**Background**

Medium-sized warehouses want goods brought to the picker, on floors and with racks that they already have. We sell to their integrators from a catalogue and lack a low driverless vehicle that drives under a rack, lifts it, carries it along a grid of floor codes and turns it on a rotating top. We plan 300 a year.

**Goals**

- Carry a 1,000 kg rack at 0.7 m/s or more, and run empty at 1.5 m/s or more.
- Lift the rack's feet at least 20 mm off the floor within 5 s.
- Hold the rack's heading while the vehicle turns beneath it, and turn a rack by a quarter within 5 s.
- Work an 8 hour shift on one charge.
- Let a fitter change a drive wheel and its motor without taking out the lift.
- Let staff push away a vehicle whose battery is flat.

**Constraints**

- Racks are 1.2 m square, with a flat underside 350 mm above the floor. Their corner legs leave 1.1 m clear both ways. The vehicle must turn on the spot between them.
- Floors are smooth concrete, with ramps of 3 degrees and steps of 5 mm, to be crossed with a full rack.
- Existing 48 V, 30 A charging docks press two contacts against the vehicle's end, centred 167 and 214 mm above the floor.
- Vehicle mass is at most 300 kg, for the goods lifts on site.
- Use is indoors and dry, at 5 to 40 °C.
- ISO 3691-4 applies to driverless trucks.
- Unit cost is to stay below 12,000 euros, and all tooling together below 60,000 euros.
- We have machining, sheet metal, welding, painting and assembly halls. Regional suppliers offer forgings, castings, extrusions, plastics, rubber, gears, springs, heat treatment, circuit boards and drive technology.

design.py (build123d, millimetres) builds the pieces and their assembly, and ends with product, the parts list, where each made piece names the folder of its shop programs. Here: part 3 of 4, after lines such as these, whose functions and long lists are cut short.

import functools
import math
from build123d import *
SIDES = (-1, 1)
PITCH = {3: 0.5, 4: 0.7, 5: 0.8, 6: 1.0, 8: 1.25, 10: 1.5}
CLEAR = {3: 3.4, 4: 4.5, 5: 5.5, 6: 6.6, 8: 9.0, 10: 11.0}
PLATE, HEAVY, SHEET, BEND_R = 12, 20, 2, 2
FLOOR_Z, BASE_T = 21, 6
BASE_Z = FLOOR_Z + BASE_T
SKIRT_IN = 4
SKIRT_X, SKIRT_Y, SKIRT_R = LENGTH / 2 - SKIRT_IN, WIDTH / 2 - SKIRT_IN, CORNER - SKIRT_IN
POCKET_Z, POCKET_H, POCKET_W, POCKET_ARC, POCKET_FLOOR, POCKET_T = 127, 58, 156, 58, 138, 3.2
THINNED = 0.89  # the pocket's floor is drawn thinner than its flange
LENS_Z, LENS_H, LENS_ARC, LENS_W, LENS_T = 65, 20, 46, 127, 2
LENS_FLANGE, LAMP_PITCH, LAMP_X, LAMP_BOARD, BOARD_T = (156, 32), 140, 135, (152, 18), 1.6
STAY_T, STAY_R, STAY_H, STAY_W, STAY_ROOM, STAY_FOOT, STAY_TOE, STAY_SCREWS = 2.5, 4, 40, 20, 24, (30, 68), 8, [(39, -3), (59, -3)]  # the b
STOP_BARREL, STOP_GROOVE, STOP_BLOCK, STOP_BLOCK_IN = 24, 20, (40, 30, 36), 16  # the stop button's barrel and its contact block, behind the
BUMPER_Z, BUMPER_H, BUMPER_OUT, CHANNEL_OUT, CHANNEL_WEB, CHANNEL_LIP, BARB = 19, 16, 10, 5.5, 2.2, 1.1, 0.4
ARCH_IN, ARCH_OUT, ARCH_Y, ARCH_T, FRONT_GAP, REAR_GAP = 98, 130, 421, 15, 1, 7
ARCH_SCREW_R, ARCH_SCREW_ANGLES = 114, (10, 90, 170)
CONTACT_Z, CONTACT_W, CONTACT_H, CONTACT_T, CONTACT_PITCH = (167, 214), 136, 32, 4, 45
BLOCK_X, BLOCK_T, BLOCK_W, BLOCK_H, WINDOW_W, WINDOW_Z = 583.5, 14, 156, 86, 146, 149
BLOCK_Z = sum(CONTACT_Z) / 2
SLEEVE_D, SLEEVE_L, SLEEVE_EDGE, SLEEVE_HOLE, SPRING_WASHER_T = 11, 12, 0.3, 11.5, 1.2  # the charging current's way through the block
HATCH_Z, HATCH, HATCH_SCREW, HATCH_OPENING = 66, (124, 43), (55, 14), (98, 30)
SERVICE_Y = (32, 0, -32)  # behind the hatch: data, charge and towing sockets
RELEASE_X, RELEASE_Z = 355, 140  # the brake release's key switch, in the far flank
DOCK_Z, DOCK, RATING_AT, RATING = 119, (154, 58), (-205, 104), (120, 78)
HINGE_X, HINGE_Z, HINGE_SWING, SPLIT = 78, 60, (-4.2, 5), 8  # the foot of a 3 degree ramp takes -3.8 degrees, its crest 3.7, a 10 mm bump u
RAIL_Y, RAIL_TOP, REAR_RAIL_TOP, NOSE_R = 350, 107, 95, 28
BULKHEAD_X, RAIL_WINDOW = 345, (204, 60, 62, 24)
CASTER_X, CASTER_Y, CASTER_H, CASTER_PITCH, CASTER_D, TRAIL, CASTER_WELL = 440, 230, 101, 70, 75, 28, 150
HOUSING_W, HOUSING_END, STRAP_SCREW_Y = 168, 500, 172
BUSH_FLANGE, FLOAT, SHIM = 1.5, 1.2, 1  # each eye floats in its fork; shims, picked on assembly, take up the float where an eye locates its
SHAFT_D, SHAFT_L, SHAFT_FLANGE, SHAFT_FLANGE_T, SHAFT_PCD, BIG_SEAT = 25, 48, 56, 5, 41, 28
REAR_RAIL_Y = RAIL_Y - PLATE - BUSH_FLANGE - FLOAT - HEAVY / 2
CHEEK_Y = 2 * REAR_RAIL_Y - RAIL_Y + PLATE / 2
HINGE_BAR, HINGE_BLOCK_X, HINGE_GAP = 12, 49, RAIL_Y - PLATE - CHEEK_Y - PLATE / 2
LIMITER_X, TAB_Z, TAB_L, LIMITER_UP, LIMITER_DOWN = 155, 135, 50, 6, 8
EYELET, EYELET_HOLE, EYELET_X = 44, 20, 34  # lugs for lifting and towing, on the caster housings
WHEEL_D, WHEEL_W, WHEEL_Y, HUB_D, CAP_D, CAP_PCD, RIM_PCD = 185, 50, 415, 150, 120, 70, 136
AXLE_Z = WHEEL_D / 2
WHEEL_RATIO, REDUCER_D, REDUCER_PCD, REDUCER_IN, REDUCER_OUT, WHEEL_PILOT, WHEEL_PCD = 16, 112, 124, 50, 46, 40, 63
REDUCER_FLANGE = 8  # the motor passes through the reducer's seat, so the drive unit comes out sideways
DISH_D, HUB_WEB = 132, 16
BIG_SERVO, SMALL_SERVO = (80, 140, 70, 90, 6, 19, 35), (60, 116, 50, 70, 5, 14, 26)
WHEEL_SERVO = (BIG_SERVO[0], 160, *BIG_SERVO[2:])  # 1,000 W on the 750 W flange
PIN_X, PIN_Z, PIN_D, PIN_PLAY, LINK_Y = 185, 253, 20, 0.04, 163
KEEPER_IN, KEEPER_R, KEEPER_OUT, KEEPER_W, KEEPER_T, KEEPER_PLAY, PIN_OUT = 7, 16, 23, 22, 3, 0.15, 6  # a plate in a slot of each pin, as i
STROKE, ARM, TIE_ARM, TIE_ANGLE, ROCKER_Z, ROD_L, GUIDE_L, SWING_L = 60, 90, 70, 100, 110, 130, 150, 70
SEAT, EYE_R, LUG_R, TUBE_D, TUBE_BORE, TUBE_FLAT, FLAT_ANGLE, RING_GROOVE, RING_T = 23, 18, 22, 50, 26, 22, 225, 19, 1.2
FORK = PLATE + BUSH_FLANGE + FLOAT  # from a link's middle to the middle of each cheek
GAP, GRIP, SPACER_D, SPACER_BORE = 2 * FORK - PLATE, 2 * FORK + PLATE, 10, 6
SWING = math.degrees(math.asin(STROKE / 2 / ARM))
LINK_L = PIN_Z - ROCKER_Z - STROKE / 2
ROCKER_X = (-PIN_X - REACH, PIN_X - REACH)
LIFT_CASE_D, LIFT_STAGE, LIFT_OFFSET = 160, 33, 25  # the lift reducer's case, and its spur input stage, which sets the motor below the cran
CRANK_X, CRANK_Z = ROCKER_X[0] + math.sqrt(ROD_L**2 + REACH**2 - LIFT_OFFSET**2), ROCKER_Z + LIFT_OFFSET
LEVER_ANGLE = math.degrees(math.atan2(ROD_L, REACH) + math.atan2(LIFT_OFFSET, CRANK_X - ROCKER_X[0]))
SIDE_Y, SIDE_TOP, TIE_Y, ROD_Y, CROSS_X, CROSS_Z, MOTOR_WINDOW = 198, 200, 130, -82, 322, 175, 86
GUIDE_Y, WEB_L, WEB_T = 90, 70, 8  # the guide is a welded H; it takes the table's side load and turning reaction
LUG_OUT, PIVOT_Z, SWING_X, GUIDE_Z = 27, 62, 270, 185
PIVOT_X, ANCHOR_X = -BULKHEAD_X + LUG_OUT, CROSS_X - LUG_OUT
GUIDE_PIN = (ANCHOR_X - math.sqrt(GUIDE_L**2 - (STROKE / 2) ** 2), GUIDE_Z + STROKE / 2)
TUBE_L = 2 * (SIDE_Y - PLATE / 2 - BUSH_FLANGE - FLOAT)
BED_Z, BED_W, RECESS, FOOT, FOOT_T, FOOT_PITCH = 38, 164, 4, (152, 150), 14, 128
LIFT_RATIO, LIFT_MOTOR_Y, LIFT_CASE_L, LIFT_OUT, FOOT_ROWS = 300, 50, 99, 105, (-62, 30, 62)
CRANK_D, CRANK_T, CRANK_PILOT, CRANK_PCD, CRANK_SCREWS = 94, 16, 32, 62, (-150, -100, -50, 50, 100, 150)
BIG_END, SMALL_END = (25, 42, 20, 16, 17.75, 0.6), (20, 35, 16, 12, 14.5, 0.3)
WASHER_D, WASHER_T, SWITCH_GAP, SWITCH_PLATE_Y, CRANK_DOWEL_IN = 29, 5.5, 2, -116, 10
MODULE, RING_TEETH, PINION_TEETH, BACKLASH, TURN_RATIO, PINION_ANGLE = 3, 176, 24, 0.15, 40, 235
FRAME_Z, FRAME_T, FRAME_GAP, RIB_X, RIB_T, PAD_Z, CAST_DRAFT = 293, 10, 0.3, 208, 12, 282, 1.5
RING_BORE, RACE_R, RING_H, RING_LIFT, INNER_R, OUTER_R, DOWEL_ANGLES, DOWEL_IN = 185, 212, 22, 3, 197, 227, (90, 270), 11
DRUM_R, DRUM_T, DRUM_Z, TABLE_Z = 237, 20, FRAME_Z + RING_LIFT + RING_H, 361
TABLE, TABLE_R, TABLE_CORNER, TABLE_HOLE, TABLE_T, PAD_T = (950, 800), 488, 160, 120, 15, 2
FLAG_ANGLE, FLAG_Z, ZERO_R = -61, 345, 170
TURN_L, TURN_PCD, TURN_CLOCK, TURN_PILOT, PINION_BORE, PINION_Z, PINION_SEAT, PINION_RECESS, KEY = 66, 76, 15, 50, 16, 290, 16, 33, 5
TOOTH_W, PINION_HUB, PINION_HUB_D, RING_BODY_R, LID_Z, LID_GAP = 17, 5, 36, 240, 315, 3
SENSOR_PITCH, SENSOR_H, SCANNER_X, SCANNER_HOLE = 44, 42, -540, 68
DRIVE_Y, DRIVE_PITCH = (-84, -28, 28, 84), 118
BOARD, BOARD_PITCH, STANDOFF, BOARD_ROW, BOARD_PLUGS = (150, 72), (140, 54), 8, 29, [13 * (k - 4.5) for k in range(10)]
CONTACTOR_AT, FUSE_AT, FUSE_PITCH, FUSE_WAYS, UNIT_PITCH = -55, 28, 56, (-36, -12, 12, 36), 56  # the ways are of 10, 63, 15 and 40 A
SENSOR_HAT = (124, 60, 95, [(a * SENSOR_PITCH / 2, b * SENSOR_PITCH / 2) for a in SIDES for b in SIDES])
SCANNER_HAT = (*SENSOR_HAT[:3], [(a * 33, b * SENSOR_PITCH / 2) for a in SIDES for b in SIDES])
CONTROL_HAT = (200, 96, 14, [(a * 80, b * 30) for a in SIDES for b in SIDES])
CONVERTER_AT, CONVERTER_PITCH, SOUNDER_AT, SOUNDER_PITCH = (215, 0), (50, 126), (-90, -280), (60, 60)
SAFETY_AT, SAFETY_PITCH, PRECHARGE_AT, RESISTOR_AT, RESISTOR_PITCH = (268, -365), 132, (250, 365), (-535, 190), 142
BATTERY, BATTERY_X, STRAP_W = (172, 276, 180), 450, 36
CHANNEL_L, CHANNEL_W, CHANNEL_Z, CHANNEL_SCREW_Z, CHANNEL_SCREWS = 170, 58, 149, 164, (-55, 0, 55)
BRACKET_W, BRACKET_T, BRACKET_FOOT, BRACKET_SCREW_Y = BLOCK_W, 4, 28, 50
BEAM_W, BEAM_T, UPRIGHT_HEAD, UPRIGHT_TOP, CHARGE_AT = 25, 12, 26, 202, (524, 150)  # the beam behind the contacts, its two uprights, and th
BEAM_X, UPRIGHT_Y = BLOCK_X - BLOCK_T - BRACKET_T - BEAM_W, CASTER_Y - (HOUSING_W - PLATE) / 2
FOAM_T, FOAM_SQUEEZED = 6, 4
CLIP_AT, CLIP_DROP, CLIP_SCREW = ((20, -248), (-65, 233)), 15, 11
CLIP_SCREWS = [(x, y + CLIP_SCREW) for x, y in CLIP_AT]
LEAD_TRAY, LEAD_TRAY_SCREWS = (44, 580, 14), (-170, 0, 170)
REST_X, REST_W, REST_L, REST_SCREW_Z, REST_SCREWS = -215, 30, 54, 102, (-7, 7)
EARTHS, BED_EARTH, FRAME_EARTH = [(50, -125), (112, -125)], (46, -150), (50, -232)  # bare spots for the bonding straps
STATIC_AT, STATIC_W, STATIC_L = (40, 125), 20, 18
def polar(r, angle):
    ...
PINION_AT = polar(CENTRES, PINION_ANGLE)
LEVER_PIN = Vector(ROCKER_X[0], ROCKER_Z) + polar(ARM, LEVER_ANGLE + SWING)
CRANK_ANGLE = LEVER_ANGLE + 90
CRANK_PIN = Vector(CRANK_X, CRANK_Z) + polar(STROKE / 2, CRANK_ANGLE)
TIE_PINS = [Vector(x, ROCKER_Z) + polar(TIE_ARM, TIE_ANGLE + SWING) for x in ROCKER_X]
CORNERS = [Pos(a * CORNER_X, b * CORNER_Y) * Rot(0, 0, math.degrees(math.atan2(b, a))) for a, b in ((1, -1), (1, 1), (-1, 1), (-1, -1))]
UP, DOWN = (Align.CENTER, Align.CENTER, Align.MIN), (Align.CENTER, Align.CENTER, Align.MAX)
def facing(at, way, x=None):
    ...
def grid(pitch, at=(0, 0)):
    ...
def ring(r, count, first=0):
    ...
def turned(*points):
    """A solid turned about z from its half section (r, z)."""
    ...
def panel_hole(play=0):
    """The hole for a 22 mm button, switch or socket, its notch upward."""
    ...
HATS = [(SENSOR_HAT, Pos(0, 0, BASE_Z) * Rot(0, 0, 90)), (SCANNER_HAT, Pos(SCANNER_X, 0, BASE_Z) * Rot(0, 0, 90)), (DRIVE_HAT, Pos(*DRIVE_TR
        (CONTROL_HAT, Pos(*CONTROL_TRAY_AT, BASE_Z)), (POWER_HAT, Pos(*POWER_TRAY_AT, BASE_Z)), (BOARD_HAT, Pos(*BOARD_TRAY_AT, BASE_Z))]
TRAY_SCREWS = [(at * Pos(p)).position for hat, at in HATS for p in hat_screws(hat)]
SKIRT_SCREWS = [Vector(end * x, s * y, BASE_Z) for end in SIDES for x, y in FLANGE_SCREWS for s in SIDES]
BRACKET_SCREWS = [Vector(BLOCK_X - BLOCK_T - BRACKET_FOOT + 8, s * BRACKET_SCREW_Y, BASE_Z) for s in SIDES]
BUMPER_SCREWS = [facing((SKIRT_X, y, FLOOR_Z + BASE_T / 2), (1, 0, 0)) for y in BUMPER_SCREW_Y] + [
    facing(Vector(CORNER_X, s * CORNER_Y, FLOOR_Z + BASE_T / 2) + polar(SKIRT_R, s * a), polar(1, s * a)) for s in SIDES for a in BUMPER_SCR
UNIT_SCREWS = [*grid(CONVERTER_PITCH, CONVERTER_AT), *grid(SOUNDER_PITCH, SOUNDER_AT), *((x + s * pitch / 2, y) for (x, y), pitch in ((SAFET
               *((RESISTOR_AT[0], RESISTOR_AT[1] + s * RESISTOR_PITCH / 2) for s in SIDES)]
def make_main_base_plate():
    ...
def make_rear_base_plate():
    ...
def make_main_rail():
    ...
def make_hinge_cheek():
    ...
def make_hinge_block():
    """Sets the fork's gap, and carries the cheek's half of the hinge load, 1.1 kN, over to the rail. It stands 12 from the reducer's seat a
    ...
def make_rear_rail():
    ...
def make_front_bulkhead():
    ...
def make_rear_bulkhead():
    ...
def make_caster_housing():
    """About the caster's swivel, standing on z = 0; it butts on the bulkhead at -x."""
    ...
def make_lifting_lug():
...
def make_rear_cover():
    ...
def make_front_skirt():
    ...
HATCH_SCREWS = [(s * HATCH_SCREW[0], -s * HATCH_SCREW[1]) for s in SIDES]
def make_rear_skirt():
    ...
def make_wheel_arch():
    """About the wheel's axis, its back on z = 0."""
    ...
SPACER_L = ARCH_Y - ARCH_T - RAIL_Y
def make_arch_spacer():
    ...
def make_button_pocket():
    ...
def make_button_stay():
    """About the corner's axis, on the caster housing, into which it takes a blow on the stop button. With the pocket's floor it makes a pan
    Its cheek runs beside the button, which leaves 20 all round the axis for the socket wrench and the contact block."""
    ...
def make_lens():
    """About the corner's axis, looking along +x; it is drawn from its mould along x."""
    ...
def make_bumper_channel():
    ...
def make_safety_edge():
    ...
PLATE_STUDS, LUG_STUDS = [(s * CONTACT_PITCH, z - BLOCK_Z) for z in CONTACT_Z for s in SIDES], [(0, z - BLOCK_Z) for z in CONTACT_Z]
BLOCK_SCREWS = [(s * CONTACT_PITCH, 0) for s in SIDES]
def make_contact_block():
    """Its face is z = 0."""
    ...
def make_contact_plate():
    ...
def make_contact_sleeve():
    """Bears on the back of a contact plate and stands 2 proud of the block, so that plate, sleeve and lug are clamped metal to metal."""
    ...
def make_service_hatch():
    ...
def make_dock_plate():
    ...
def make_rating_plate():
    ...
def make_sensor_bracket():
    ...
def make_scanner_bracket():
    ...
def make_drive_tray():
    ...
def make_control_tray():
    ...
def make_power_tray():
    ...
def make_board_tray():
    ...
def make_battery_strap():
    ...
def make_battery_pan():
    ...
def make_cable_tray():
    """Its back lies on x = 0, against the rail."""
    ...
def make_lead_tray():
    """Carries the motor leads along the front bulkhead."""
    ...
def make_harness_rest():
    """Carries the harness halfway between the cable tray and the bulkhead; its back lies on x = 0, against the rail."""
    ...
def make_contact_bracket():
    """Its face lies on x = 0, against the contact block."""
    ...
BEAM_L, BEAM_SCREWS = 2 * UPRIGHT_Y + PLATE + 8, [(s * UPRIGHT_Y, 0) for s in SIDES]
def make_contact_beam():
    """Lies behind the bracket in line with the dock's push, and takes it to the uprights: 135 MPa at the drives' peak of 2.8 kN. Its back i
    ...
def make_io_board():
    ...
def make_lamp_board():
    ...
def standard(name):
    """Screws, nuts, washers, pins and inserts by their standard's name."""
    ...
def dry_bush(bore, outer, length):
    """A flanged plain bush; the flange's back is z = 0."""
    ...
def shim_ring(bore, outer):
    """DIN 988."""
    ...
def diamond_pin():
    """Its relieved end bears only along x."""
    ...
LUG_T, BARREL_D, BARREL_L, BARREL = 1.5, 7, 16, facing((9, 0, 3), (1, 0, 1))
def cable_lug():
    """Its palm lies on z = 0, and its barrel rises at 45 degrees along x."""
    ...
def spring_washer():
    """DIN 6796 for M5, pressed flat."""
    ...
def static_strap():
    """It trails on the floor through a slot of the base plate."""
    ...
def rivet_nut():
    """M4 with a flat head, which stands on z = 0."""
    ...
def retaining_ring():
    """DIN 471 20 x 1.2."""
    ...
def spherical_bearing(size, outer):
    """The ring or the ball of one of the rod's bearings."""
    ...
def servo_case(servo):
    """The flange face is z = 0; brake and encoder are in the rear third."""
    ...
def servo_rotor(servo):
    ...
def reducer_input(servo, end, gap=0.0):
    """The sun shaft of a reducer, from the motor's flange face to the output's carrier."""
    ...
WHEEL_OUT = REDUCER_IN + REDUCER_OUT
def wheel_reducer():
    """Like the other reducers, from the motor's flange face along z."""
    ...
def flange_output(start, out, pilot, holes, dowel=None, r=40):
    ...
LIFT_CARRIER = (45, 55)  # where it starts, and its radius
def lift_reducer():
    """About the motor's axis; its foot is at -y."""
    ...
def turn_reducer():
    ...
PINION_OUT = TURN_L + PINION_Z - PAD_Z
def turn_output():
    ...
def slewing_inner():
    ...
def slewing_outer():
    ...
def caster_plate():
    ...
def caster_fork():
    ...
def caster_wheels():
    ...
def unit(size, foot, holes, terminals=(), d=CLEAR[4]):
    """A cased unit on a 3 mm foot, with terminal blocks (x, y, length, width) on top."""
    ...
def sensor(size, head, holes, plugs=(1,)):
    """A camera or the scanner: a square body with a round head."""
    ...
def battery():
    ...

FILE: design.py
def cable_clip():
    """A stand-off clip; its foot lies under z = 0, and the cable runs along x."""
    with BuildPart() as p:
        with BuildSketch():
            SlotCenterPoint((0, CLIP_SCREW / 2), (0, CLIP_SCREW), 10)
            with Locations((0, CLIP_SCREW)):
                Circle(CLEAR[4] / 2, mode=Mode.SUBTRACT)
        extrude(amount=-SHEET)
        Box(5, 4, CLIP_DROP, align=DOWN)
        with Locations(facing((0, 0, -CLIP_DROP), (1, 0, 0))):
            Cylinder(4.2, 5)
            Cylinder(2.6, 6, mode=Mode.SUBTRACT)
    return p.part


def panel_unit(*head, behind=45, lug=1.8):
    """A button or socket for a 22.3 hole; its collar bears on z = 0, and its lug lies in the hole's notch."""
    with BuildPart() as p:
        add(turned((0, -behind), (10.5, -behind), (10.5, -14), (11, -14), (11, 0), *head))
        extrude(panel_hole(0.15), -lug)
    return p.part


def stop_button():
    with BuildPart() as p:
        add(panel_unit((14.5, 0), (14.5, 8), (9, 8), (9, 12), (15, 12), (15, 17), (13, 20), (8, 22), (0, 22.5), behind=STOP_BARREL, lug=4.8))
        with BuildSketch(Plane.XY.offset(-STOP_GROOVE)):
            Circle(11)
            Circle(10, mode=Mode.SUBTRACT)
        extrude(amount=2, mode=Mode.SUBTRACT)
    return p.part


def stop_contacts():
    """About its button; it snaps into the barrel's groove once the nut is tight."""
    with BuildPart() as p:
        with Locations((0, 0, -STOP_BLOCK_IN)):
            Box(*STOP_BLOCK, align=DOWN)
            Hole(10.55, STOP_BARREL - STOP_BLOCK_IN)
        add(turned((10.6, -STOP_GROOVE), (10.1, -STOP_GROOVE), (10.1, 1 - STOP_GROOVE), (10.6, 2 - STOP_GROOVE)))
    return p.part


def key_switch():
    with BuildPart() as p:
        add(panel_unit((14, 0), (14, 3), (11, 5), (0, 5)))
        with Locations((0, 0, 5)):
            Box(2, 8, 15, align=DOWN, mode=Mode.SUBTRACT)
    return p.part


def panel_nut():
    with BuildPart() as p:
        with BuildSketch():
            RegularPolygon(13, 8, major_radius=False)
            Circle(11, mode=Mode.SUBTRACT)
        extrude(amount=6)
    return p.part


def fuse_holder():
    """One feed bar, and a terminal behind each of its four fuses."""
    return unit((100, 46, 40), (100, 68), grid((FUSE_PITCH, UNIT_PITCH)), [(0, 12, 88, 14), *((x, -12, 16, 14) for x in FUSE_WAYS)])


def controller():
    with BuildPart() as p:
        add(unit((148, 84, 50), (172, 84), CONTROL_HAT[3], [(0, -26, 120, 18)]))
        with Locations([(s * 55, 34, 50) for s in SIDES]):
            Cone(5, 3.5, 80, align=UP)
    return p.part


# ---------------------------------------------------------------- assembly

PLACES, STANDARD = {}, {}


def fit(name, shape, places):
    """Copies of a piece; a standard part is given by its name."""
    PLACES[name] = list(places)
    if isinstance(shape, str):
        STANDARD[name], shape = shape, standard(shape)
    return [at * shape for at in PLACES[name]]


def upright(x, y, z, turn=0, thickness=PLATE):
    """A plate that stands lengthwise, with its middle at y."""
    return Pos(x, y + thickness / 2, z) * Rot(90, 0, 0) * Rot(0, 0, turn)


def across(x, y, z, way):
    return facing((x, y, z), (0, way, 0), (-way, 0, 0))


def on(places, points, z=0, flip=False):
    return [at * Pos(p) * Pos(0, 0, z) * Rot(180 * flip, 0, 0) for at in places for p in points]

def slope(a, b):
    return math.degrees(math.atan2(b[1] - a[1], b[0] - a[0]))


def copies(name, *which):
    return [f"{name}-{k}" for k in which or range(1, len(PLACES[name]) + 1)]


def span(name, first, last):
    return copies(name, *range(first, last + 1))


def every(*names):
    return [c for name in names for c in copies(name)]


def put(names, way=None, travel=30):
    """Steps that bring copies in from that way, or each along its own z; way -1 is from its own -z."""
    steps = {}
    for name in names:
        piece, _, k = name.rpartition("-")
        own = Plane(PLACES[piece][int(k) - 1]).z_dir * (-1 if way == -1 else 1)
        steps.setdefault(tuple(round(v, 5) + 0 for v in (way if isinstance(way, tuple) else own)), []).append(name)
    return [{"put": group, "from": list(key), "travel": travel} for key, group in steps.items()]


def together(names, way=None, travel=30):
    """The parts of one bought unit."""
    return [{**put(names[:1], way, travel)[0], "put": names}]


def aside(name, first, steps, way, travel):
    return [{"group": name, "steps": [{"put": first}, *steps]}, {"put": ["@" + name], "from": list(way), "travel": travel}]


def paired(a, b, kind):
    """Joins each copy of a to the copy of b that it belongs to, in their order."""
    return [[c, b[k * len(b) // len(a)], kind] for k, c in enumerate(a)]


def thread(d, start, end, male=False, pitch=None):
    return {"male": male, "d": d, "pitch": pitch or PITCH[d], "from": list(start), "to": list(end)}


def tapped_holes(d, points, z0, z1):
    return [thread(d, (*tuple(p)[:2], z0), (*tuple(p)[:2], z1)) for p in points]


def made(material, finish, *names, **more):
    return {n: {"folder": n.lower().replace(" ", "_").replace("/", ""), "material": material, "finish": finish, **more} for n in names}


def bought(name, finish, material, parts, **more):
    """The pieces of one bought unit, with their grams."""
    return {n: {"bought": name, "finish": finish, "material": material, "grams": grams, **more} for n, grams in parts.items()}


def hinge(name, parent, body, x, y, z, axis=(0, 1, 0), **more):
    return {"name": name, "type": "hinge", "on": parent, "moves": body, "at": [x, y, z], "axis": list(axis), **more}


def loop(a, b, x, y, z):
    return {"between": [a, b], "at": [x, y, z], "axis": [0, 1, 0]}


def cable(d, finish, *way):
    """Straight runs with bends of three diameters. A body's name in the way holds the points after it; a point with a heading is an end of a free loop."""
    body, points, through = None, [], []
    for item in way:
        body, points = (item, points) if isinstance(item, str) else (body, points + [(body, Vector(item[:3]), item[3:])])
    for k, (body, at, heading) in enumerate(points):
        into, out = (at - points[k - 1][1] if k else None), (points[k + 1][1] - at if k + 1 < len(points) else None)
        if heading:
            through.append([body, at, Vector(heading)])
        elif into is None or out is None:
            through.append([body, at, (out if into is None else into).normalized()])
        else:
            back = 3.3 * d * math.tan(math.radians(into.get_angle(out)) / 2) + 2
            through += [[body, at - into.normalized() * min(back, into.length * (0.48 if k > 1 else 0.9)), into.normalized()], [body, at + out.normalized() * min(back, out.length * (0.48 if k + 2 < len(points) else 0.9)), out.normalized()]]
    return {"d": d, "finish": finish, "through": [[body, [round(v, 1) for v in at], [round(v, 3) for v in heading]] for body, at, heading in through]}


if __name__ == "__main__":
    HERE, ENDS, HANDS = [Location()], [Rot(0, 0, 180), Location()], ("near", "far")
    X, Y, Z, NX, NY, NZ = (1, 0, 0), (0, 1, 0), (0, 0, 1), (-1, 0, 0), (0, -1, 0), (0, 0, -1)
    FRONT_X, REAR_X = ROCKER_X
    LOW_Z, SWING_Z = PIN_Z - LINK_L, PIVOT_Z + SWING_L
    casters = [Pos(end * CASTER_X, s * CASTER_Y, 0) for end in SIDES for s in SIDES]
    housings = [at * Pos(0, 0, BASE_Z) * ENDS[k // 2] for k, at in enumerate(casters)]
    limiters = [Pos(LIMITER_X, s * REAR_RAIL_Y, REAR_RAIL_TOP + FOOT_L) for s in SIDES]
    shafts = [across(HINGE_X, s * (CHEEK_Y - PLATE / 2), HINGE_Z, -s) for s in SIDES] + [across(x, s * (SIDE_Y + PLATE / 2), ROCKER_Z, s) for x in ROCKER_X for s in SIDES]
    axles = [across(0, s * (RAIL_Y - REDUCER_IN), AXLE_Z, s) for s in SIDES]
    wheels = [at * Pos(0, 0, WHEEL_OUT) for at in axles]
    arches = [across(0, s * (ARCH_Y - ARCH_T), AXLE_Z, s) for s in SIDES]
    arch_points = [polar(ARCH_SCREW_R, a) for a in ARCH_SCREW_ANGLES]
    lift_drive = [across(CRANK_X, LIFT_MOTOR_Y, ROCKER_Z, -1)]
    lift_output = [lift_drive[0] * Pos(0, LIFT_OFFSET) * Rot(0, 0, CRANK_ANGLE)]
    crank = on(lift_output, [(0, 0)], LIFT_OUT)
    crank_points = [polar(CRANK_PCD / 2, a) for a in CRANK_SCREWS]
    rod_eyes = [across(p.X, ROD_Y, p.Y, -1) for p in (CRANK_PIN, LEVER_PIN)]
    turn_drive = [Pos(PINION_AT) * Pos(0, 0, PAD_Z - TURN_L) * Rot(0, 0, TURN_CLOCK)]
    pinion = [Pos(PINION_AT) * Pos(0, 0, PINION_Z) * Rot(0, 0, PINION_ANGLE + 180)]
    washers = on(rod_eyes[:1], [(0, 0)], BIG_END[2] / 2) + on(pinion, [(0, 0)], PINION_SEAT)
    # Each pin: x, y, z, the side of its keeper and where that points, the body that holds it, the body of its link, that link
    pins = [*((PIVOT_X, s * SIDE_Y, PIVOT_Z, s, 90, "main frame", "lift base", f"Lift side plate-{k + 1}") for k, s in enumerate(SIDES)),
            *((SWING_X, s * SIDE_Y, PIVOT_Z, -s, 90, f"{HANDS[k]} swing links", "sub-frame", f"Eye lug-{k + 1}") for k, s in enumerate(SIDES)),
            *((SWING_X, s * SIDE_Y, SWING_Z, -s, 270, f"{HANDS[k]} swing links", "lift base", f"Lift side plate-{k + 1}") for k, s in enumerate(SIDES)),
            *((x, y, LOW_Z, -SIDES[k % 2], SWING + 180, ("front rocker", "rear rocker")[k // 2], f"link {k + 1}", f"Lift link-{k + 1}") for k, (x, y, _) in enumerate(FRAME_FORKS[:4])),
            *((ANCHOR_X, s * GUIDE_Y, GUIDE_Z, s, 270, "lift base", "guide", f"Guide link-{k + 1}") for k, s in enumerate(SIDES)),
            *((*at, SIDES[k % 2], 90, "lift frame", f"link {k + 1}", f"Lift link-{k + 1}") for k, at in enumerate(FRAME_FORKS[:4])),
            *((*at, SIDES[k], 90, "lift frame", "guide", f"Guide link-{k + 1}") for k, at in enumerate(FRAME_FORKS[4:])),
            (LEVER_PIN.X, ROD_Y, LEVER_PIN.Y, 1, LEVER_ANGLE + SWING + 180, "front rocker", "rod", "Connecting rod-1")]
    ties = [(p.X, s * TIE_Y, p.Y, s, 0, ("front rocker", "rear rocker")[r], f"{HANDS[k]} tie rod", f"Tie rod-{k + 1}") for r, p in enumerate(TIE_PINS) for k, s in enumerate(SIDES)]
    bushed_eyes, shimmed = pins[:-1] + ties, (1, 11, 17)
    link_pins = [facing((x, y + s * GRIP / 2, z), (0, s, 0), (polar(1, a).X, 0, polar(1, a).Y)) for x, y, z, s, a, *_ in pins]
    tie_pins = [across(x, s * (LINK_Y - GRIP / 2), z, -s) for x, _, z, s, *_ in ties]
    link_bushes = [across(x, y + k * PLATE / 2, z, k) for x, y, z, *_ in bushed_eyes for k in SIDES]
    shaft_bushes = [across(HINGE_X, s * REAR_RAIL_Y + k * HEAVY / 2, HINGE_Z, k) for s in SIDES for k in SIDES] + [across(x, s * TUBE_L / 2, ROCKER_Z, s) for x in ROCKER_X for s in SIDES]
    shims = lambda bushes: on(bushes, [(0, 0)], BUSH_FLANGE + (FLOAT - SHIM) / 2)
    swing_bolts = [across(SWING_X, s * SIDE_Y, PIVOT_Z + SWING_L / 2, s) for s in SIDES]
    guide_slope = slope((ANCHOR_X, GUIDE_Z), GUIDE_PIN)
    trays = [at * Pos(0, 0, hat[2]) for hat, at in HATS]
    cameras = [trays[0] * Pos(0, 0, SENSOR_H) * Rot(0, 180, 90), Pos(0, 0, FRAME_Z)]
    switch_y = ROD_Y - BIG_END[2] / 2 - WASHER_T - SWITCH_GAP
    switches = [across(CRANK_X + p.X, switch_y, p.Y, 1) for p in DEAD_CENTRES] + [Pos(polar(ZERO_R, FLAG_ANGLE)) * Pos(0, 0, FLAG_Z - FLAG_D / 2 - SWITCH_GAP)]
    clips = on(HERE, CLIP_AT, FRAME_Z - FRAME_T)
    flag = [facing(polar(DRUM_R - DRUM_T - 0.15, FLAG_ANGLE) + Vector(0, 0, FLAG_Z), polar(1, FLAG_ANGLE))]
    rear_face = lambda x, z: [facing((x, 0, z), X, Y)]
    buttons = [at * rear_face(POCKET_FLOOR, POCKET_Z)[0] for at in CORNERS]
    lamps = [at * rear_face(LAMP_X - BOARD_T, LENS_Z)[0] for at in CORNERS]
    stays = on(CORNERS[::2], [(0, 0)], RAIL_TOP)
    service = on(rear_face(BLOCK_X - BLOCK_T, HATCH_Z), [(y, 0) for y in SERVICE_Y])
    release = [across(RELEASE_X, SKIRT_Y, RELEASE_Z, 1)]
    block = rear_face(BLOCK_X, BLOCK_Z)
    plate_studs, sleeves = on(block, PLATE_STUDS, -BLOCK_T, True), on(block, LUG_STUDS, -CONTACT_T, True)
    lugs = [at * Pos(0, 0, SLEEVE_L) * Rot(0, 0, 180 * k) for k, at in enumerate(sleeves)]
    charge_contactors = [across(CHARGE_AT[0], s * (UPRIGHT_Y + PLATE / 2), CHARGE_AT[1], s) for s in (1, -1)]  # plus and minus
    rests = [Pos(REST_X, s * (RAIL_Y - PLATE), CHANNEL_Z) * Rot(0, 0, -90 * s) for s in SIDES]
    lead_tray = [Pos(-BULKHEAD_X - PLATE / 2, 0, RAIL_TOP)]
    bonds = [Pos(CRANK_X + BED_EARTH[0], BED_EARTH[1], BED_Z + HEAVY), *on(HERE, [FRAME_EARTH], FRAME_Z - FRAME_T, True), Pos(*STATIC_AT, BASE_Z + SHEET)]
    unit_holes = [(0, s * UNIT_PITCH / 2) for s in SIDES]
    two_pole = lambda high: unit((44, 46, high), (44, 68), unit_holes, [(-12, 0, 14, 30), (12, 0, 14, 30)])
    gutters = [Pos(0, s * (RAIL_Y - PLATE), CHANNEL_Z) * Rot(0, 0, -90 * s) for s in SIDES]
    converter, sounder = [Pos(*CONVERTER_AT, BASE_Z)], [Pos(*SOUNDER_AT, BASE_Z)]

    assembly = Compound(children=[
        *fit("Main base plate", make_main_base_plate(), [Pos(0, 0, FLOOR_Z)]),  # Main base plate
        *fit("Rear base plate", make_rear_base_plate(), [Pos(0, 0, FLOOR_Z)]),  # Rear base plate
        *fit("Main rail", make_main_rail(), [upright(0, s * (RAIL_Y - PLATE / 2), 0) for s in SIDES]),  # Main rail
        *fit("Hinge cheek", make_hinge_cheek(), [upright(0, s * CHEEK_Y, 0) for s in SIDES]),  # Hinge cheek
        *fit("Hinge block", make_hinge_block(), [Pos(HINGE_BLOCK_X, s * REAR_RAIL_Y, BASE_Z + HINGE_BAR / 2) for s in SIDES]),  # Hinge block
        *fit("Rear rail", make_rear_rail(), [upright(0, s * REAR_RAIL_Y, 0, 0, HEAVY) for s in SIDES]),  # Rear rail
        *fit("Front bulkhead", make_front_bulkhead(), [ENDS[0] * rear_face(BULKHEAD_X, 0)[0]]),  # Front bulkhead
        *fit("Rear bulkhead", make_rear_bulkhead(), rear_face(BULKHEAD_X, 0)),  # Rear bulkhead
        *fit("Caster housing", make_caster_housing(), housings),  # Caster housing
        *fit("Lifting lug", make_lifting_lug(), [at * upright(EYELET_X, 0, RAIL_TOP - BASE_Z, 0, BASE_T) for at in housings]),  # Lifting lug
        *fit("Contact upright", make_contact_upright(), [upright(0, s * UPRIGHT_Y, 0) for s in SIDES]),  # Contact upright
        *fit("Fork lug", make_fork_lug(), [upright(PIVOT_X, s * SIDE_Y + k * FORK, PIVOT_Z) for s in SIDES for k in SIDES] + [upright(ANCHOR_X, s * GUIDE_Y + k * FORK, GUIDE_Z, 180) for s in SIDES for k in SIDES]),  # Fork lug
        *fit("Eye lug", make_eye_lug(), [upright(SWING_X, s * SIDE_Y, PIVOT_Z) for s in SIDES]),  # Eye lug
        *fit("Limiter tab", make_limiter_tab(), on(limiters, [(0, 0)], LIMITER_UP)),  # Limiter tab
        *fit("Limiter foot", make_limiter_foot(), on(limiters, [(0, 0)], -FOOT_L)),  # Limiter foot
        *fit("Limiter post", make_limiter_post(), limiters),  # Limiter post
        *fit("Limiter spring", make_limiter_spring(), on(limiters, [(0, 0)], LIMITER_UP + PLATE)),  # Limiter spring
        *fit("Limiter screw", "ISO4762 M8x120", on(limiters, [(0, 0)], STEM_L + NOSE_L + POST_HEAD)),  # Limiter screw
        *fit("Short shaft", make_short_shaft(), shafts),  # Short shaft
        *fit("Shaft screw", "ISO10642 M5x16", on(shafts, ring(SHAFT_PCD / 2, 4, 45), SHAFT_FLANGE_T)),  # Shaft screw
        *fit("Shaft bush", dry_bush(SHAFT_D, BIG_SEAT, 11), shaft_bushes),  # Shaft bush
        *fit("Shaft shim", shim_ring(SHAFT_D, 35), shims(shaft_bushes[:2] + shaft_bushes[4:])),  # Shaft shim
        *fit("Caster plate", caster_plate(), casters),  # Caster plate
        *fit("Caster fork", caster_fork(), casters),  # Caster fork
        *fit("Caster wheels", caster_wheels(), [at * across(TRAIL, 0, CASTER_D / 2, 1) for at in casters]),  # Caster wheels
        *fit("Caster screw", "ISO4762 M8x14", on(casters, grid((CASTER_PITCH, CASTER_PITCH)), RAIL_TOP)),  # Caster screw
        *fit("Wheel reducer", wheel_reducer(), axles),  # Wheel reducer
        *fit("Wheel reducer input", reducer_input(BIG_SERVO, 60), axles),  # Wheel reducer input
        *fit("Wheel reducer output", flange_output(60, WHEEL_OUT, WHEEL_PILOT, ring(WHEEL_PCD / 2, 6, 30)), axles),  # Wheel reducer output
        *fit("Reducer screw", "ISO4762 M6x18", on(axles, ring(REDUCER_PCD / 2, 6), REDUCER_IN + REDUCER_FLANGE)),  # Reducer screw
        *fit("Servo motor", servo_case(WHEEL_SERVO), axles),  # Servo motor
        *fit("Servo rotor", servo_rotor(WHEEL_SERVO), axles),  # Servo rotor
        *fit("Lift motor", servo_case(BIG_SERVO), [lift_drive[0] * Rot(0, 0, -90)]),  # Lift motor
        *fit("Lift rotor", servo_rotor(BIG_SERVO), lift_drive),  # Lift rotor
        *fit("Motor screw", "ISO4762 M6x20", on(axles + lift_drive, ring(BIG_SERVO[3] / 2, 4, 45), -8, True)),  # Motor screw
        *fit("Wheel hub", make_wheel_hub(), wheels),  # Wheel hub
        *fit("Tread", make_tread(), wheels),  # Tread
        *fit("Wheel screw", "ISO4762 M8x20", on(wheels, ring(WHEEL_PCD / 2, 6, 30), HUB_WEB - 8.5)),  # Wheel screw
        *fit("Hub cap", make_hub_cap(), on(wheels, [(0, 0)], HUB_WEB)),  # Hub cap
        *fit("Cap screw", "ISO7380 M4x8", on(wheels, ring(CAP_PCD / 2, 6), HUB_WEB + SHEET)),  # Cap screw
        *fit("Lift side plate", make_lift_side_plate(), [upright(0, s * SIDE_Y, 0) for s in SIDES]),  # Lift side plate
        *fit("Lift bed", make_lift_bed(), [Pos(CRANK_X, 0, BED_Z)]),  # Lift bed
        *fit("Lift cross plate", make_lift_cross_plate(), rear_face(CROSS_X, 0)),  # Lift cross plate
        *fit("Switch plate", make_switch_plate(), [upright(CRANK_X, SWITCH_PLATE_Y, 0, 0, BASE_T)]),  # Switch plate
        *fit("Swing link", make_swing_link(), [upright(SWING_X, s * SIDE_Y + k * FORK, PIVOT_Z, 90) for s in SIDES for k in SIDES]),  # Swing link
        *fit("Swing spacer", make_swing_spacer(), on(swing_bolts, [(0, 0)], -GAP / 2)),  # Swing spacer
        *fit("Swing screw", "ISO4762 M5x50", on(swing_bolts, [(0, 0)], GRIP / 2)),  # Swing screw
        *fit("Swing nut", "ISO4032 M5", on(swing_bolts, [(0, 0)], -GRIP / 2, True)),  # Swing nut
        *fit("Rocker tube", make_rocker_tube(), [across(x, 0, ROCKER_Z, -1) * Rot(0, 0, FLAT_ANGLE + SWING) for x in ROCKER_X]),  # Rocker tube
        *fit("Bell crank", make_bell_crank(), [upright(x, s * LINK_Y + k * FORK, ROCKER_Z, SWING) for x in ROCKER_X for s in SIDES for k in SIDES]),  # Bell crank
        *fit("Drive lever", make_drive_lever(), [upright(FRONT_X, ROD_Y + k * FORK, ROCKER_Z, LEVER_ANGLE + SWING) for k in SIDES]),  # Drive lever
        *fit("Lift link", make_lift_link(), [upright(x, y, LOW_Z, 90) for x, y, _ in FRAME_FORKS[:4]]),  # Lift link
        *fit("Tie rod", make_tie_rod(), [upright(TIE_PINS[0].X, s * TIE_Y, TIE_PINS[0].Y) for s in SIDES]),  # Tie rod
        *fit("Guide link", make_guide_link(), [upright(ANCHOR_X, s * GUIDE_Y, GUIDE_Z, guide_slope) for s in SIDES]),  # Guide link
        *fit("Guide web", make_guide_web(), [Pos(ANCHOR_X, 0, GUIDE_Z) * Rot(0, -guide_slope, 0) * Pos(GUIDE_L / 2, 0, -WEB_T / 2)]),  # Guide web
        *fit("Connecting rod", make_connecting_rod(), [upright(CRANK_PIN.X, ROD_Y, CRANK_PIN.Y, slope(tuple(CRANK_PIN), tuple(LEVER_PIN)))]),  # Connecting rod
        *fit("Link pin", make_link_pin(), link_pins),  # Link pin
        *fit("Pin keeper", make_pin_keeper(), link_pins),  # Pin keeper
        *fit("Keeper screw", "ISO7380 M5x12", on(link_pins, [(KEEPER_R, 0)], KEEPER_T)),  # Keeper screw
        *fit("Tie pin", make_tie_pin(), tie_pins),  # Tie pin
        *fit("Link bush", dry_bush(PIN_D, SEAT, 7), link_bushes),  # Link bush
        *fit("Link shim", shim_ring(PIN_D, 28), shims([at for k in shimmed for at in link_bushes[2 * k - 2:2 * k]])),  # Link shim
        *fit("Retaining ring", retaining_ring(), on(tie_pins, [(0, 0)], -PIN_GRIP - 0.05, True) + on(tie_pins, [(0, 0)], COLLAR + TIE_GRIP + 0.05)),  # Retaining ring
        *fit("Lift reducer", lift_reducer(), lift_drive),  # Lift reducer
        *fit("Lift reducer input", reducer_input(BIG_SERVO, LIFT_CARRIER[0]), lift_drive),  # Lift reducer input
        *fit("Lift reducer output", flange_output(LIFT_CARRIER[0], LIFT_OUT, CRANK_PILOT, crank_points, CRANK_DOWEL, LIFT_CARRIER[1]), lift_output),  # Lift reducer output
        *fit("Foot screw", "ISO4762 M10x30", on([Pos(CRANK_X, 0, BED_Z)], FOOT_HOLES, HEAVY - RECESS + FOOT_T)),  # Foot screw
        *fit("Crank", make_crank(), crank),  # Crank
        *fit("Crank screw", "ISO4762 M8x20", on(crank, crank_points, CRANK_T - 8.5)),  # Crank screw
        *fit("Crank dowel", "ISO2338 8x24", on(crank, [CRANK_DOWEL], -CRANK_DOWEL_IN)),  # Crank dowel
        *fit("Crank bearing ball", spherical_bearing(BIG_END, False), rod_eyes[:1]),  # Crank bearing ball
        *fit("Crank bearing ring", spherical_bearing(BIG_END, True), rod_eyes[:1]),  # Crank bearing ring
        *fit("Rod bearing ball", spherical_bearing(SMALL_END, False), rod_eyes[1:]),  # Rod bearing ball
        *fit("Rod bearing ring", spherical_bearing(SMALL_END, True), rod_eyes[1:]),  # Rod bearing ring
        *fit("End washer", make_end_washer(), washers),  # End washer
        *fit("End screw", "ISO10642 M6x16", on(washers, [(0, 0)], WASHER_T)),  # End screw
        *fit("Lift frame", make_lift_frame(), HERE),  # Lift frame
        *fit("Slewing inner ring", slewing_inner(), [Pos(0, 0, FRAME_Z)]),  # Slewing inner ring
        *fit("Slewing gear ring", slewing_outer(), [Pos(0, 0, FRAME_Z)]),  # Slewing gear ring
        *fit("Ring dowel", "ISO2338 8x20", on(HERE, [polar(INNER_R, DOWEL_ANGLES[0])], FRAME_Z - DOWEL_IN)),  # Ring dowel
        *fit("Diamond pin", diamond_pin(), on(HERE, [polar(INNER_R, DOWEL_ANGLES[1])], FRAME_Z - DOWEL_IN)),  # Diamond pin
        *fit("Ring screw", "ISO4762 M8x30", on(HERE, RING_SCREWS, FRAME_Z + RING_H - 9)),  # Ring screw
        *fit("Turn reducer", turn_reducer(), turn_drive),  # Turn reducer
        *fit("Turn reducer input", reducer_input(SMALL_SERVO, 45), turn_drive),  # Turn reducer input
        *fit("Turn reducer output", turn_output(), on(pinion, [(0, 0)], -PINION_OUT)),  # Turn reducer output
        *fit("Turn reducer screw", "ISO4762 M6x18", on(turn_drive, ring(TURN_PCD / 2, 4), TURN_L - 8, True)),  # Turn reducer screw
        *fit("Turn motor", servo_case(SMALL_SERVO), [turn_drive[0] * Rot(0, 0, 90)]),  # Turn motor
        *fit("Turn rotor", servo_rotor(SMALL_SERVO), turn_drive),  # Turn rotor
        *fit("Turn motor screw", "ISO4762 M5x20", on(turn_drive, ring(SMALL_SERVO[3] / 2, 4, 45), -8, True)),  # Turn motor screw
        *fit("Pinion", make_pinion(), pinion),  # Pinion
        *fit("Gear guard", make_gear_guard(), HERE),  # Gear guard
        *fit("Guard lid", make_guard_lid(), [Pos(0, 0, LID_Z)]),  # Guard lid
        *fit("Cable clip", cable_clip(), clips),  # Cable clip
        *fit("Clip screw", "ISO4762 M4x10", on(HERE, CLIP_SCREWS, FRAME_Z - FRAME_T - SHEET, True)),  # Clip screw
        *fit("Guard screw", "ISO7380 M4x10", guard_screws(0)),  # Guard screw
        *fit("Drum", make_drum(), HERE),  # Drum
        *fit("Zero flag", make_zero_flag(), flag),  # Zero flag
        *fit("Flag screw", "ISO10642 M5x30", on(flag, [(0, 0)], DRUM_T + 0.15)),  # Flag screw
        *fit("Top plate", make_top_plate(), [Pos(0, 0, TABLE_Z)]),  # Top plate
        *fit("Plate screw", "ISO10642 M8x70", on(HERE, TABLE_SCREWS, TABLE_Z + TABLE_T)),  # Plate screw
        *fit("Grip pad", make_grip_pad(), [Pos(0, 0, TABLE_Z + TABLE_T)]),  # Grip pad
        *fit("Front cover", make_front_cover(), HERE),  # Front cover
        *fit("Rear cover", make_rear_cover(), HERE),  # Rear cover
        *fit("Cover screw", "ISO7380 M4x12", cover_screws(-1, 0) + cover_screws(1, 0)),  # Cover screw
        *fit("Front skirt", make_front_skirt(), HERE),  # Front skirt
        *fit("Rear skirt", make_rear_skirt(), HERE),  # Rear skirt
        *fit("Skirt nut", rivet_nut(), cover_screws(-1, SKIRT_IN) + cover_screws(1, SKIRT_IN)),  # Skirt nut
        *fit("Skirt screw", "ISO4762 M5x8", on(HERE, SKIRT_SCREWS, SHEET)),  # Skirt screw
        *fit("Wheel arch", make_wheel_arch(), arches),  # Wheel arch
        *fit("Arch insert", "INSERT M5x8", on(arches, arch_points, 0, True)),  # Arch insert
        *fit("Arch spacer", make_arch_spacer(), on(arches, arch_points, -SPACER_L)),  # Arch spacer
        *fit("Arch screw", "ISO4762 M5x75", on(arches, arch_points, -SPACER_L - PLATE, True)),  # Arch screw
        *fit("Button pocket", make_button_pocket(), on(CORNERS, [(0, 0)], POCKET_Z)),  # Button pocket
        *fit("Stop button", stop_button(), buttons[::2]),  # Stop button
        *fit("Stop contacts", stop_contacts(), buttons[::2]),  # Stop contacts
        *fit("Push button", panel_unit((14, 0), (14, 3), (11, 5), (9, 5), (9, 4), (0, 4)), buttons[1::2]),  # Push button

        *fit("Button stay", make_button_stay(), stays),  # Button stay
        *fit("Stay screw", "ISO7380 M5x8", on(stays, STAY_SCREWS, STAY_T)),  # Stay screw
        *fit("Service socket", panel_unit((14, 0), (14, 4), (7, 4), (7, -10), (0, -10), behind=18), service[:1]),  # Service socket
        *fit("Charge socket", panel_unit((14, 0), (14, 4), (9, 4), (9, -12), (6, -12), (6, 2), (0, 2), behind=18), service[1:2]),  # Charge socket
        *fit("Towing socket", panel_unit((14, 0), (14, 4), (5, 4), (5, -10), (2, -10), (2, 0), (0, 0), behind=18), service[2:]),  # Towing socket
        *fit("Release switch", key_switch(), release),  # Release switch
        *fit("Panel nut", panel_nut(), [at * Pos(0, 0, -THINNED * POCKET_T - STAY_T * (k % 2)) * Rot(180, 0, 0) for k, at in enumerate(buttons, 1)] + on(service, [(0, 0)], -BRACKET_T, True) + on(release, [(0, 0)], -SHEET, True)),  # Panel nut
        *fit("Lens", make_lens(), on(CORNERS, [(0, 0)], LENS_Z)),  # Lens
        *fit("Lamp board", make_lamp_board(), lamps),  # Lamp board
        *fit("Lamp screw", "TAPPING 2.9x9.5", on(lamps, [(s * LAMP_PITCH / 2, 0) for s in SIDES], 0, True)),  # Lamp screw
        *fit("Bumper channel", make_bumper_channel(), ENDS),  # Bumper channel
        *fit("Bumper screw", "ISO10642 M3x8", on([end * at for end in ENDS for at in BUMPER_SCREWS], [(0, 0)], CHANNEL_WEB)),  # Bumper screw
        *fit("Safety edge", make_safety_edge(), ENDS),  # Safety edge
        *fit("Contact bracket", make_contact_bracket(), [Pos(BLOCK_X - BLOCK_T, 0, BASE_Z)]),  # Contact bracket
        *fit("Bracket screw", "ISO4762 M5x10", on(HERE, BRACKET_SCREWS, BRACKET_T)),  # Bracket screw
        *fit("Contact beam", make_contact_beam(), rear_face(BEAM_X, BLOCK_Z)),  # Contact beam
        *fit("Beam screw", "ISO4762 M6x35", on(rear_face(BEAM_X, BLOCK_Z), BEAM_SCREWS, BEAM_W)),  # Beam screw
        *fit("Contact block", make_contact_block(), block),  # Contact block
        *fit("Block screw", "ISO4762 M4x25", on(block, BLOCK_SCREWS, -5)),  # Block screw
        *fit("Contact plate", make_contact_plate(), [rear_face(BLOCK_X - CONTACT_T, z)[0] for z in CONTACT_Z]),  # Contact plate
        *fit("Contact screw", "ISO10642 M5x25", on(block, PLATE_STUDS + LUG_STUDS)),  # Contact screw
        *fit("Contact sleeve", make_contact_sleeve(), sleeves),  # Contact sleeve
        *fit("Contact washer", "ISO7089 M5", plate_studs),  # Contact washer
        *fit("Lug washer", spring_washer(), on(lugs, [(0, 0)], LUG_T)),  # Lug washer
        *fit("Contact nut", "ISO4032 M5", on(plate_studs, [(0, 0)], 1) + on(lugs, [(0, 0)], LUG_T + SPRING_WASHER_T)),  # Contact nut
        *fit("Cable lug", cable_lug(), lugs),  # Cable lug
        *fit("Service hatch", make_service_hatch(), rear_face(SKIRT_X, HATCH_Z)),  # Service hatch
        *fit("Hatch nut", "CLINCH M3", on(rear_face(SKIRT_X, HATCH_Z), HATCH_SCREWS, -SHEET, True)),  # Hatch nut
        *fit("Hatch screw", "ISO7380 M3x6", on(rear_face(SKIRT_X, HATCH_Z), HATCH_SCREWS, 1)),  # Hatch screw
        *fit("Dock plate", make_dock_plate(), rear_face(SKIRT_X, DOCK_Z)),  # Dock plate
        *fit("Rating plate", make_rating_plate(), [across(RATING_AT[0], -SKIRT_Y, RATING_AT[1], -1)]),  # Rating plate
        *fit("Sensor bracket", make_sensor_bracket(), [HATS[0][1]]),  # Sensor bracket
        *fit("Scanner bracket", make_scanner_bracket(), [HATS[1][1]]),  # Scanner bracket
        *fit("Drive tray", make_drive_tray(), [HATS[2][1]]),  # Drive tray
        *fit("Control tray", make_control_tray(), [HATS[3][1]]),  # Control tray
        *fit("Power tray", make_power_tray(), [HATS[4][1]]),  # Power tray
        *fit("Board tray", make_board_tray(), [HATS[5][1]]),  # Board tray
        *fit("Tray nut", "CLINCH M4", [at for (hat, _), top in zip(HATS, trays) for at in on([top], hat[3], -SHEET, True)]),  # Tray nut
        *fit("Tray screw", "ISO4762 M5x8", on(HERE, TRAY_SCREWS, SHEET)),  # Tray screw
        *fit("Camera", sensor(56, (16, 6), SENSOR_HAT[3]), cameras),  # Camera
        *fit("Scanner", sensor(80, (32, 53), [(y, x) for x, y in SCANNER_HAT[3]], SIDES), [trays[1] * Rot(0, 0, -90)]),  # Scanner
        *fit("Sensor screw", "ISO4762 M4x50", on(trays[:1], SENSOR_HAT[3], SENSOR_H) + on(trays[1:2], SCANNER_HAT[3], SENSOR_H) + on(cameras[1:], SENSOR_HAT[3], SENSOR_H)),  # Sensor screw
        *fit("Servo drive", unit((40, 106, 85), (40, 130), [(0, s * DRIVE_PITCH / 2) for s in SIDES], [(0, -32, 32, 30), (0, 25, 32, 44)]), on(trays[2:3], [(y, 0) for y in DRIVE_Y])),  # Servo drive
        *fit("Controller", controller(), trays[3:4]),  # Controller
        *fit("Contactor", two_pole(60), on(trays[4:5], [(CONTACTOR_AT, 0)]) + charge_contactors),  # Contactor
        *fit("Fuse holder", fuse_holder(), on(trays[4:5], [(FUSE_AT, 0)])),  # Fuse holder
        *fit("Pre-charge module", two_pole(40), [Pos(*PRECHARGE_AT, BASE_Z) * Rot(0, 0, 90)]),  # Pre-charge module
        *fit("Safety controller", unit((120, 45, 100), (144, 45), [(s * SAFETY_PITCH / 2, 0) for s in SIDES], [(0, s * 10, 112, 14) for s in SIDES]), [Pos(*SAFETY_AT, BASE_Z)]),  # Safety controller
        *fit("Braking resistor", unit((30, 130, 20), (30, 154), [(0, s * RESISTOR_PITCH / 2) for s in SIDES], [(0, -50, 20, 14)]), [Pos(*RESISTOR_AT, BASE_Z)]),  # Braking resistor
        *fit("Converter", unit((66, 114, 36), (66, 138), grid(CONVERTER_PITCH), [(0, -44, 44, 14), (0, 44, 44, 14)]), converter),  # Converter
        *fit("Sounder", unit((50, 50, 30), (72, 72), grid(SOUNDER_PITCH)), sounder),  # Sounder
        *fit("Unit screw", "ISO4762 M4x8", [at for k in (2, 3, 4) for at in on(trays[k:k + 1], HATS[k][0][3], 3)] + on(HERE, UNIT_SCREWS, BASE_Z + 3) + on(charge_contactors, unit_holes, 3)),  # Unit screw
        *fit("Standoff", "STANDOFF M3x10", on(trays[5:], grid(BOARD_PITCH), -SHEET)),  # Standoff
        *fit("IO board", make_io_board(), on(trays[5:], [(0, 0)], STANDOFF)),  # IO board
        *fit("Board screw", "ISO4762 M3x6", on(trays[5:], grid(BOARD_PITCH), STANDOFF + BOARD_T)),  # Board screw
        *fit("Proximity switch", turned((0, 0), (3.5, 0), (4, -0.5), (4, -60), (0, -60)), switches),  # Proximity switch
        *fit("Switch nut", "ISO4035 M8x1", on(switches[:2], [(0, 0)], SWITCH_PLATE_Y - BASE_T / 2 - switch_y, True) + on(HERE, [polar(ZERO_R, FLAG_ANGLE)], FRAME_Z)),  # Switch nut
        *fit("Battery pan", make_battery_pan(), [Pos(BATTERY_X, 0, BASE_Z)]),  # Battery pan
        *fit("Battery", battery(), [Pos(BATTERY_X, 0, BASE_Z + SHEET)]),  # Battery
        *fit("Battery strap", make_battery_strap(), [Pos(CASTER_X, 0, RAIL_TOP) * Rot(0, 0, 90)]),  # Battery strap
        *fit("Strap foam", Box(30, BATTERY[1] - 26, FOAM_T, align=DOWN), [Pos(CASTER_X, 0, BASE_Z + SHEET + BATTERY[2] + FOAM_SQUEEZED)]),  # Strap foam
        *fit("Strap screw", "ISO4762 M6x8", [Pos(CASTER_X, s * STRAP_SCREW_Y, RAIL_TOP + SHEET) for s in SIDES]),  # Strap screw
        *fit("Cable tray", make_cable_tray(), gutters),  # Cable tray
        *fit("Cable tray screw", "ISO7380 M5x10", [at * facing((SHEET, y, CHANNEL_SCREW_Z - CHANNEL_Z), X) for at in gutters for y in CHANNEL_SCREWS]),  # Cable tray screw
        *fit("Harness rest", make_harness_rest(), rests),  # Harness rest
        *fit("Rest screw", "ISO7380 M5x10", [at * facing((SHEET, y, REST_SCREW_Z - CHANNEL_Z), X) for at in rests for y in REST_SCREWS]),  # Rest screw
        *fit("Lead tray", make_lead_tray(), lead_tray),  # Lead tray
        *fit("Lead tray screw", "ISO7380 M5x10", on(lead_tray, [(0, y) for y in LEAD_TRAY_SCREWS], SHEET)),  # Lead tray screw
        *fit("Earth screw", "ISO4762 M5x6", on(HERE, EARTHS, BASE_Z)),  # Earth screw
        *fit("Bonding screw", "ISO4762 M5x8", bonds),  # Bonding screw
        *fit("Static strap", static_strap(), [Pos(*STATIC_AT, BASE_Z)]),  # Static strap
    ])

    GREY, BLACK, WHITE, STEEL, ALU = "#2e3336 paint", "#17181a paint", "white plastic", "structural steel S355", "aluminium 5052-H32"
    pieces = {
        **made("mild steel S235", GREY, "Caster housing", "Battery pan"),
        **made(STEEL, GREY, "Main base plate", "Rear base plate", "Main rail", "Hinge cheek", "Hinge block", "Rear rail", "Front bulkhead", "Rear bulkhead", "Lifting lug", "Contact upright", "Fork lug", "Eye lug", "Limiter tab", "Lift side plate", "Lift bed", "Lift cross plate", "Switch plate"),
        **made(STEEL, BLACK, "Swing link", "Rocker tube", "Bell crank", "Drive lever", "Lift link", "Tie rod", "Guide link", "Guide web", "Connecting rod"),
        **made("steel C45", "zinc steel", "Short shaft", "Link pin", "Tie pin", "Limiter foot", "Limiter post", "End washer", "Zero flag"),
        **made("spring steel", "blackened steel", "Limiter spring"),
        **made("alloy steel 42CrMo4", "blackened steel", "Crank"),
        **made("case-hardening steel 16MnCr5", "steel", "Pinion"),
        **made("cast iron", "#26292b paint", "Wheel hub"),
        **made("TPU", "#c05a1e plastic", "Tread"),  # polyurethane of 92 Shore A
        **made("rubber NBR", "black rubber", "Grip pad"),
        **made("aluminium A356", BLACK, "Lift frame"),  # heat-treated to T6 before it is machined
        **made("aluminium 6061-T6", BLACK, "Top plate", "Rating plate"),
        **made("aluminium 6063-T6", BLACK, "Bumper channel"),
        **made("aluminium 6063-T6", "aluminium", "Arch spacer", "Swing spacer"),
        **made("aluminium 6061-T6", "aluminium", "Contact beam"),
        **made(ALU, BLACK, "Drum"),
        **made(ALU, "aluminium", "Drive tray", "Control tray", "Power tray", "Board tray"),
        **made("steel DC01", BLACK, "Gear guard", "Guard lid"),
        **made("steel DC01", GREY, "Front skirt", "Rear skirt", "Service hatch", "Hub cap"),
        **made("steel DC01", "zinc steel", "Sensor bracket", "Scanner bracket", "Battery strap", "Cable tray", "Lead tray", "Harness rest"),
        **made(STEEL, "zinc steel", "Contact bracket", "Button stay", "Pin keeper"),
        **made("ABS", WHITE, "Front cover", "Rear cover"),
        **made("ABS", WHITE, "Wheel arch", "Dock plate"),
        **made("ABS", "#2e3336 plastic", "Button pocket"),
        **made("PC", "#e4e8e8 plastic", "Lens"),
        **made("phenolic laminate", "black plastic", "Contact block"),
        **made("brass C360", "brass", "Contact plate", "Contact sleeve"),
        **made("FR4", "green plastic", "IO board", "Lamp board"),
        **{name: {"bought": size} for name, size in STANDARD.items()},
        # The bushes are of a fibre-filled bearing polymer with solid lubricant, good for 80 MPa
        **bought("flanged plain bush GFM-2528-11, 25 x 28 x 11, 80 MPa", "#3a3c3e plastic", "PA6-GF30", {"Shaft bush": 3}),
        **bought("flanged plain bush GFM-2023-07, 20 x 23 x 7, 80 MPa", "#3a3c3e plastic", "PA6-GF30", {"Link bush": 2}),
        **bought("shim ring DIN 988 25 x 35 x 1", "steel", "steel", {"Shaft shim": 3.7}),
        **bought("shim ring DIN 988 20 x 28 x 1", "steel", "steel", {"Link shim": 2.4}),
        **bought("diamond locating pin 8 x 20, hardened, its shank ground to p6", "steel", "steel", {"Diamond pin": 7}),
        **bought("tubular cable lug 10 mm2, M5, angled 45 degrees", "steel", "copper", {"Cable lug": 6}),
        **bought("conical spring washer DIN 6796 for M5, 5.3 x 11 x 1.2", "zinc steel", "spring steel", {"Lug washer": 0.7}),
        **bought("antistatic earthing strap 20 x 2, conductive rubber", "black rubber", "rubber", {"Static strap": 3}),
        **bought("stand-off cable clip 5 mm, for an M4 screw", "black plastic", "PA6", {"Cable clip": 2}),
        **bought("self-adhesive EPDM foam strip 30 x 6", "black rubber", "foam", {"Strap foam": 6}),
        **bought("blind rivet nut M4, flat head", "zinc steel", "steel", {"Skirt nut": 1.3}, threads=[thread(4, (0, 0, -3), (0, 0, -9))]),
        **bought("circlip DIN 471 20 x 1.2", "blackened steel", "spring steel", {"Retaining ring": 1.3}, flexible=True),
        **bought("maintenance-free spherical plain bearing GE25 C, 25 x 42 x 20", "steel", "bearing steel 100Cr6", {"Crank bearing ball": 55, "Crank bearing ring": 60}),
        **bought("maintenance-free spherical plain bearing GE20 C, 20 x 35 x 16", "steel", "bearing steel 100Cr6", {"Rod bearing ball": 30, "Rod bearing ring": 35}),
        **bought("twin-wheel swivel castor 75 mm, 350 kg", "zinc steel", "steel", {"Caster plate": 700, "Caster fork": 450, "Caster wheels": 600}),  # its treads are polyurethane
        **bought("planetary wheel reducer 16:1, 100 Nm, 150 Nm peak, 6 kN radial", "steel", "steel", {"Wheel reducer": 2900, "Wheel reducer input": 140, "Wheel reducer output": 1360}),
        **bought("foot-mounted cycloidal reducer, size 160 with spur input stage, 300:1, 450 Nm, 675 Nm peak, 15 kN radial", BLACK, "steel", {"Lift reducer": 8600, "Lift reducer input": 140, "Lift reducer output": 3200}),
        **bought("planetary reducer 40:1, 45 Nm, 60 Nm peak", BLACK, "steel", {"Turn reducer": 850, "Turn reducer input": 90, "Turn reducer output": 260}),
        **bought("servo motor 48 V 1000 W 3000 rpm, 3.18 Nm, 9.5 Nm peak, with PL d sin/cos safety encoder and 24 V brake", BLACK, "aluminium", {"Servo motor": 2550, "Servo rotor": 850}),
        **bought("servo motor 48 V 750 W 3000 rpm, with absolute multi-turn encoder and 24 V brake", BLACK, "aluminium", {"Lift motor": 2200, "Lift rotor": 700}),
        **bought("servo motor 48 V 400 W 3000 rpm, with absolute multi-turn encoder and 24 V brake", BLACK, "aluminium", {"Turn motor": 1200, "Turn rotor": 350}),
        **bought("sealed four-point slewing bearing 370 x 534 x 25, 176 outer teeth m3", "steel", "alloy steel 42CrMo4", {"Slewing inner ring": 5800, "Slewing gear ring": 11300}),
        **bought("safety edge 16 x 8, 24 V, 8k2 end resistor", "black rubber", "rubber EPDM", {"Safety edge": 110}),
        **bought("emergency stop button 22 mm, for panels of 1 to 6 mm", "#c0281e plastic", "PA6", {"Stop button": 25}, threads=[thread(22, (0, 0, -5), (0, 0, -14), True, 1)]),
        **bought("snap-on contact block for a stop button, 2 NC, self-monitoring, 24 V", "black plastic", "PA6", {"Stop contacts": 25}),
        **bought("push button 22 mm, 24 V", "stainless steel", "PA6", {"Push button": 35}, threads=[thread(22, (0, 0, -2), (0, 0, -14), True, 1)]),
        **bought("panel socket RJ45, 22 mm", "black plastic", "PA6", {"Service socket": 20}, threads=[thread(22, (0, 0, -2), (0, 0, -14), True, 1)]),
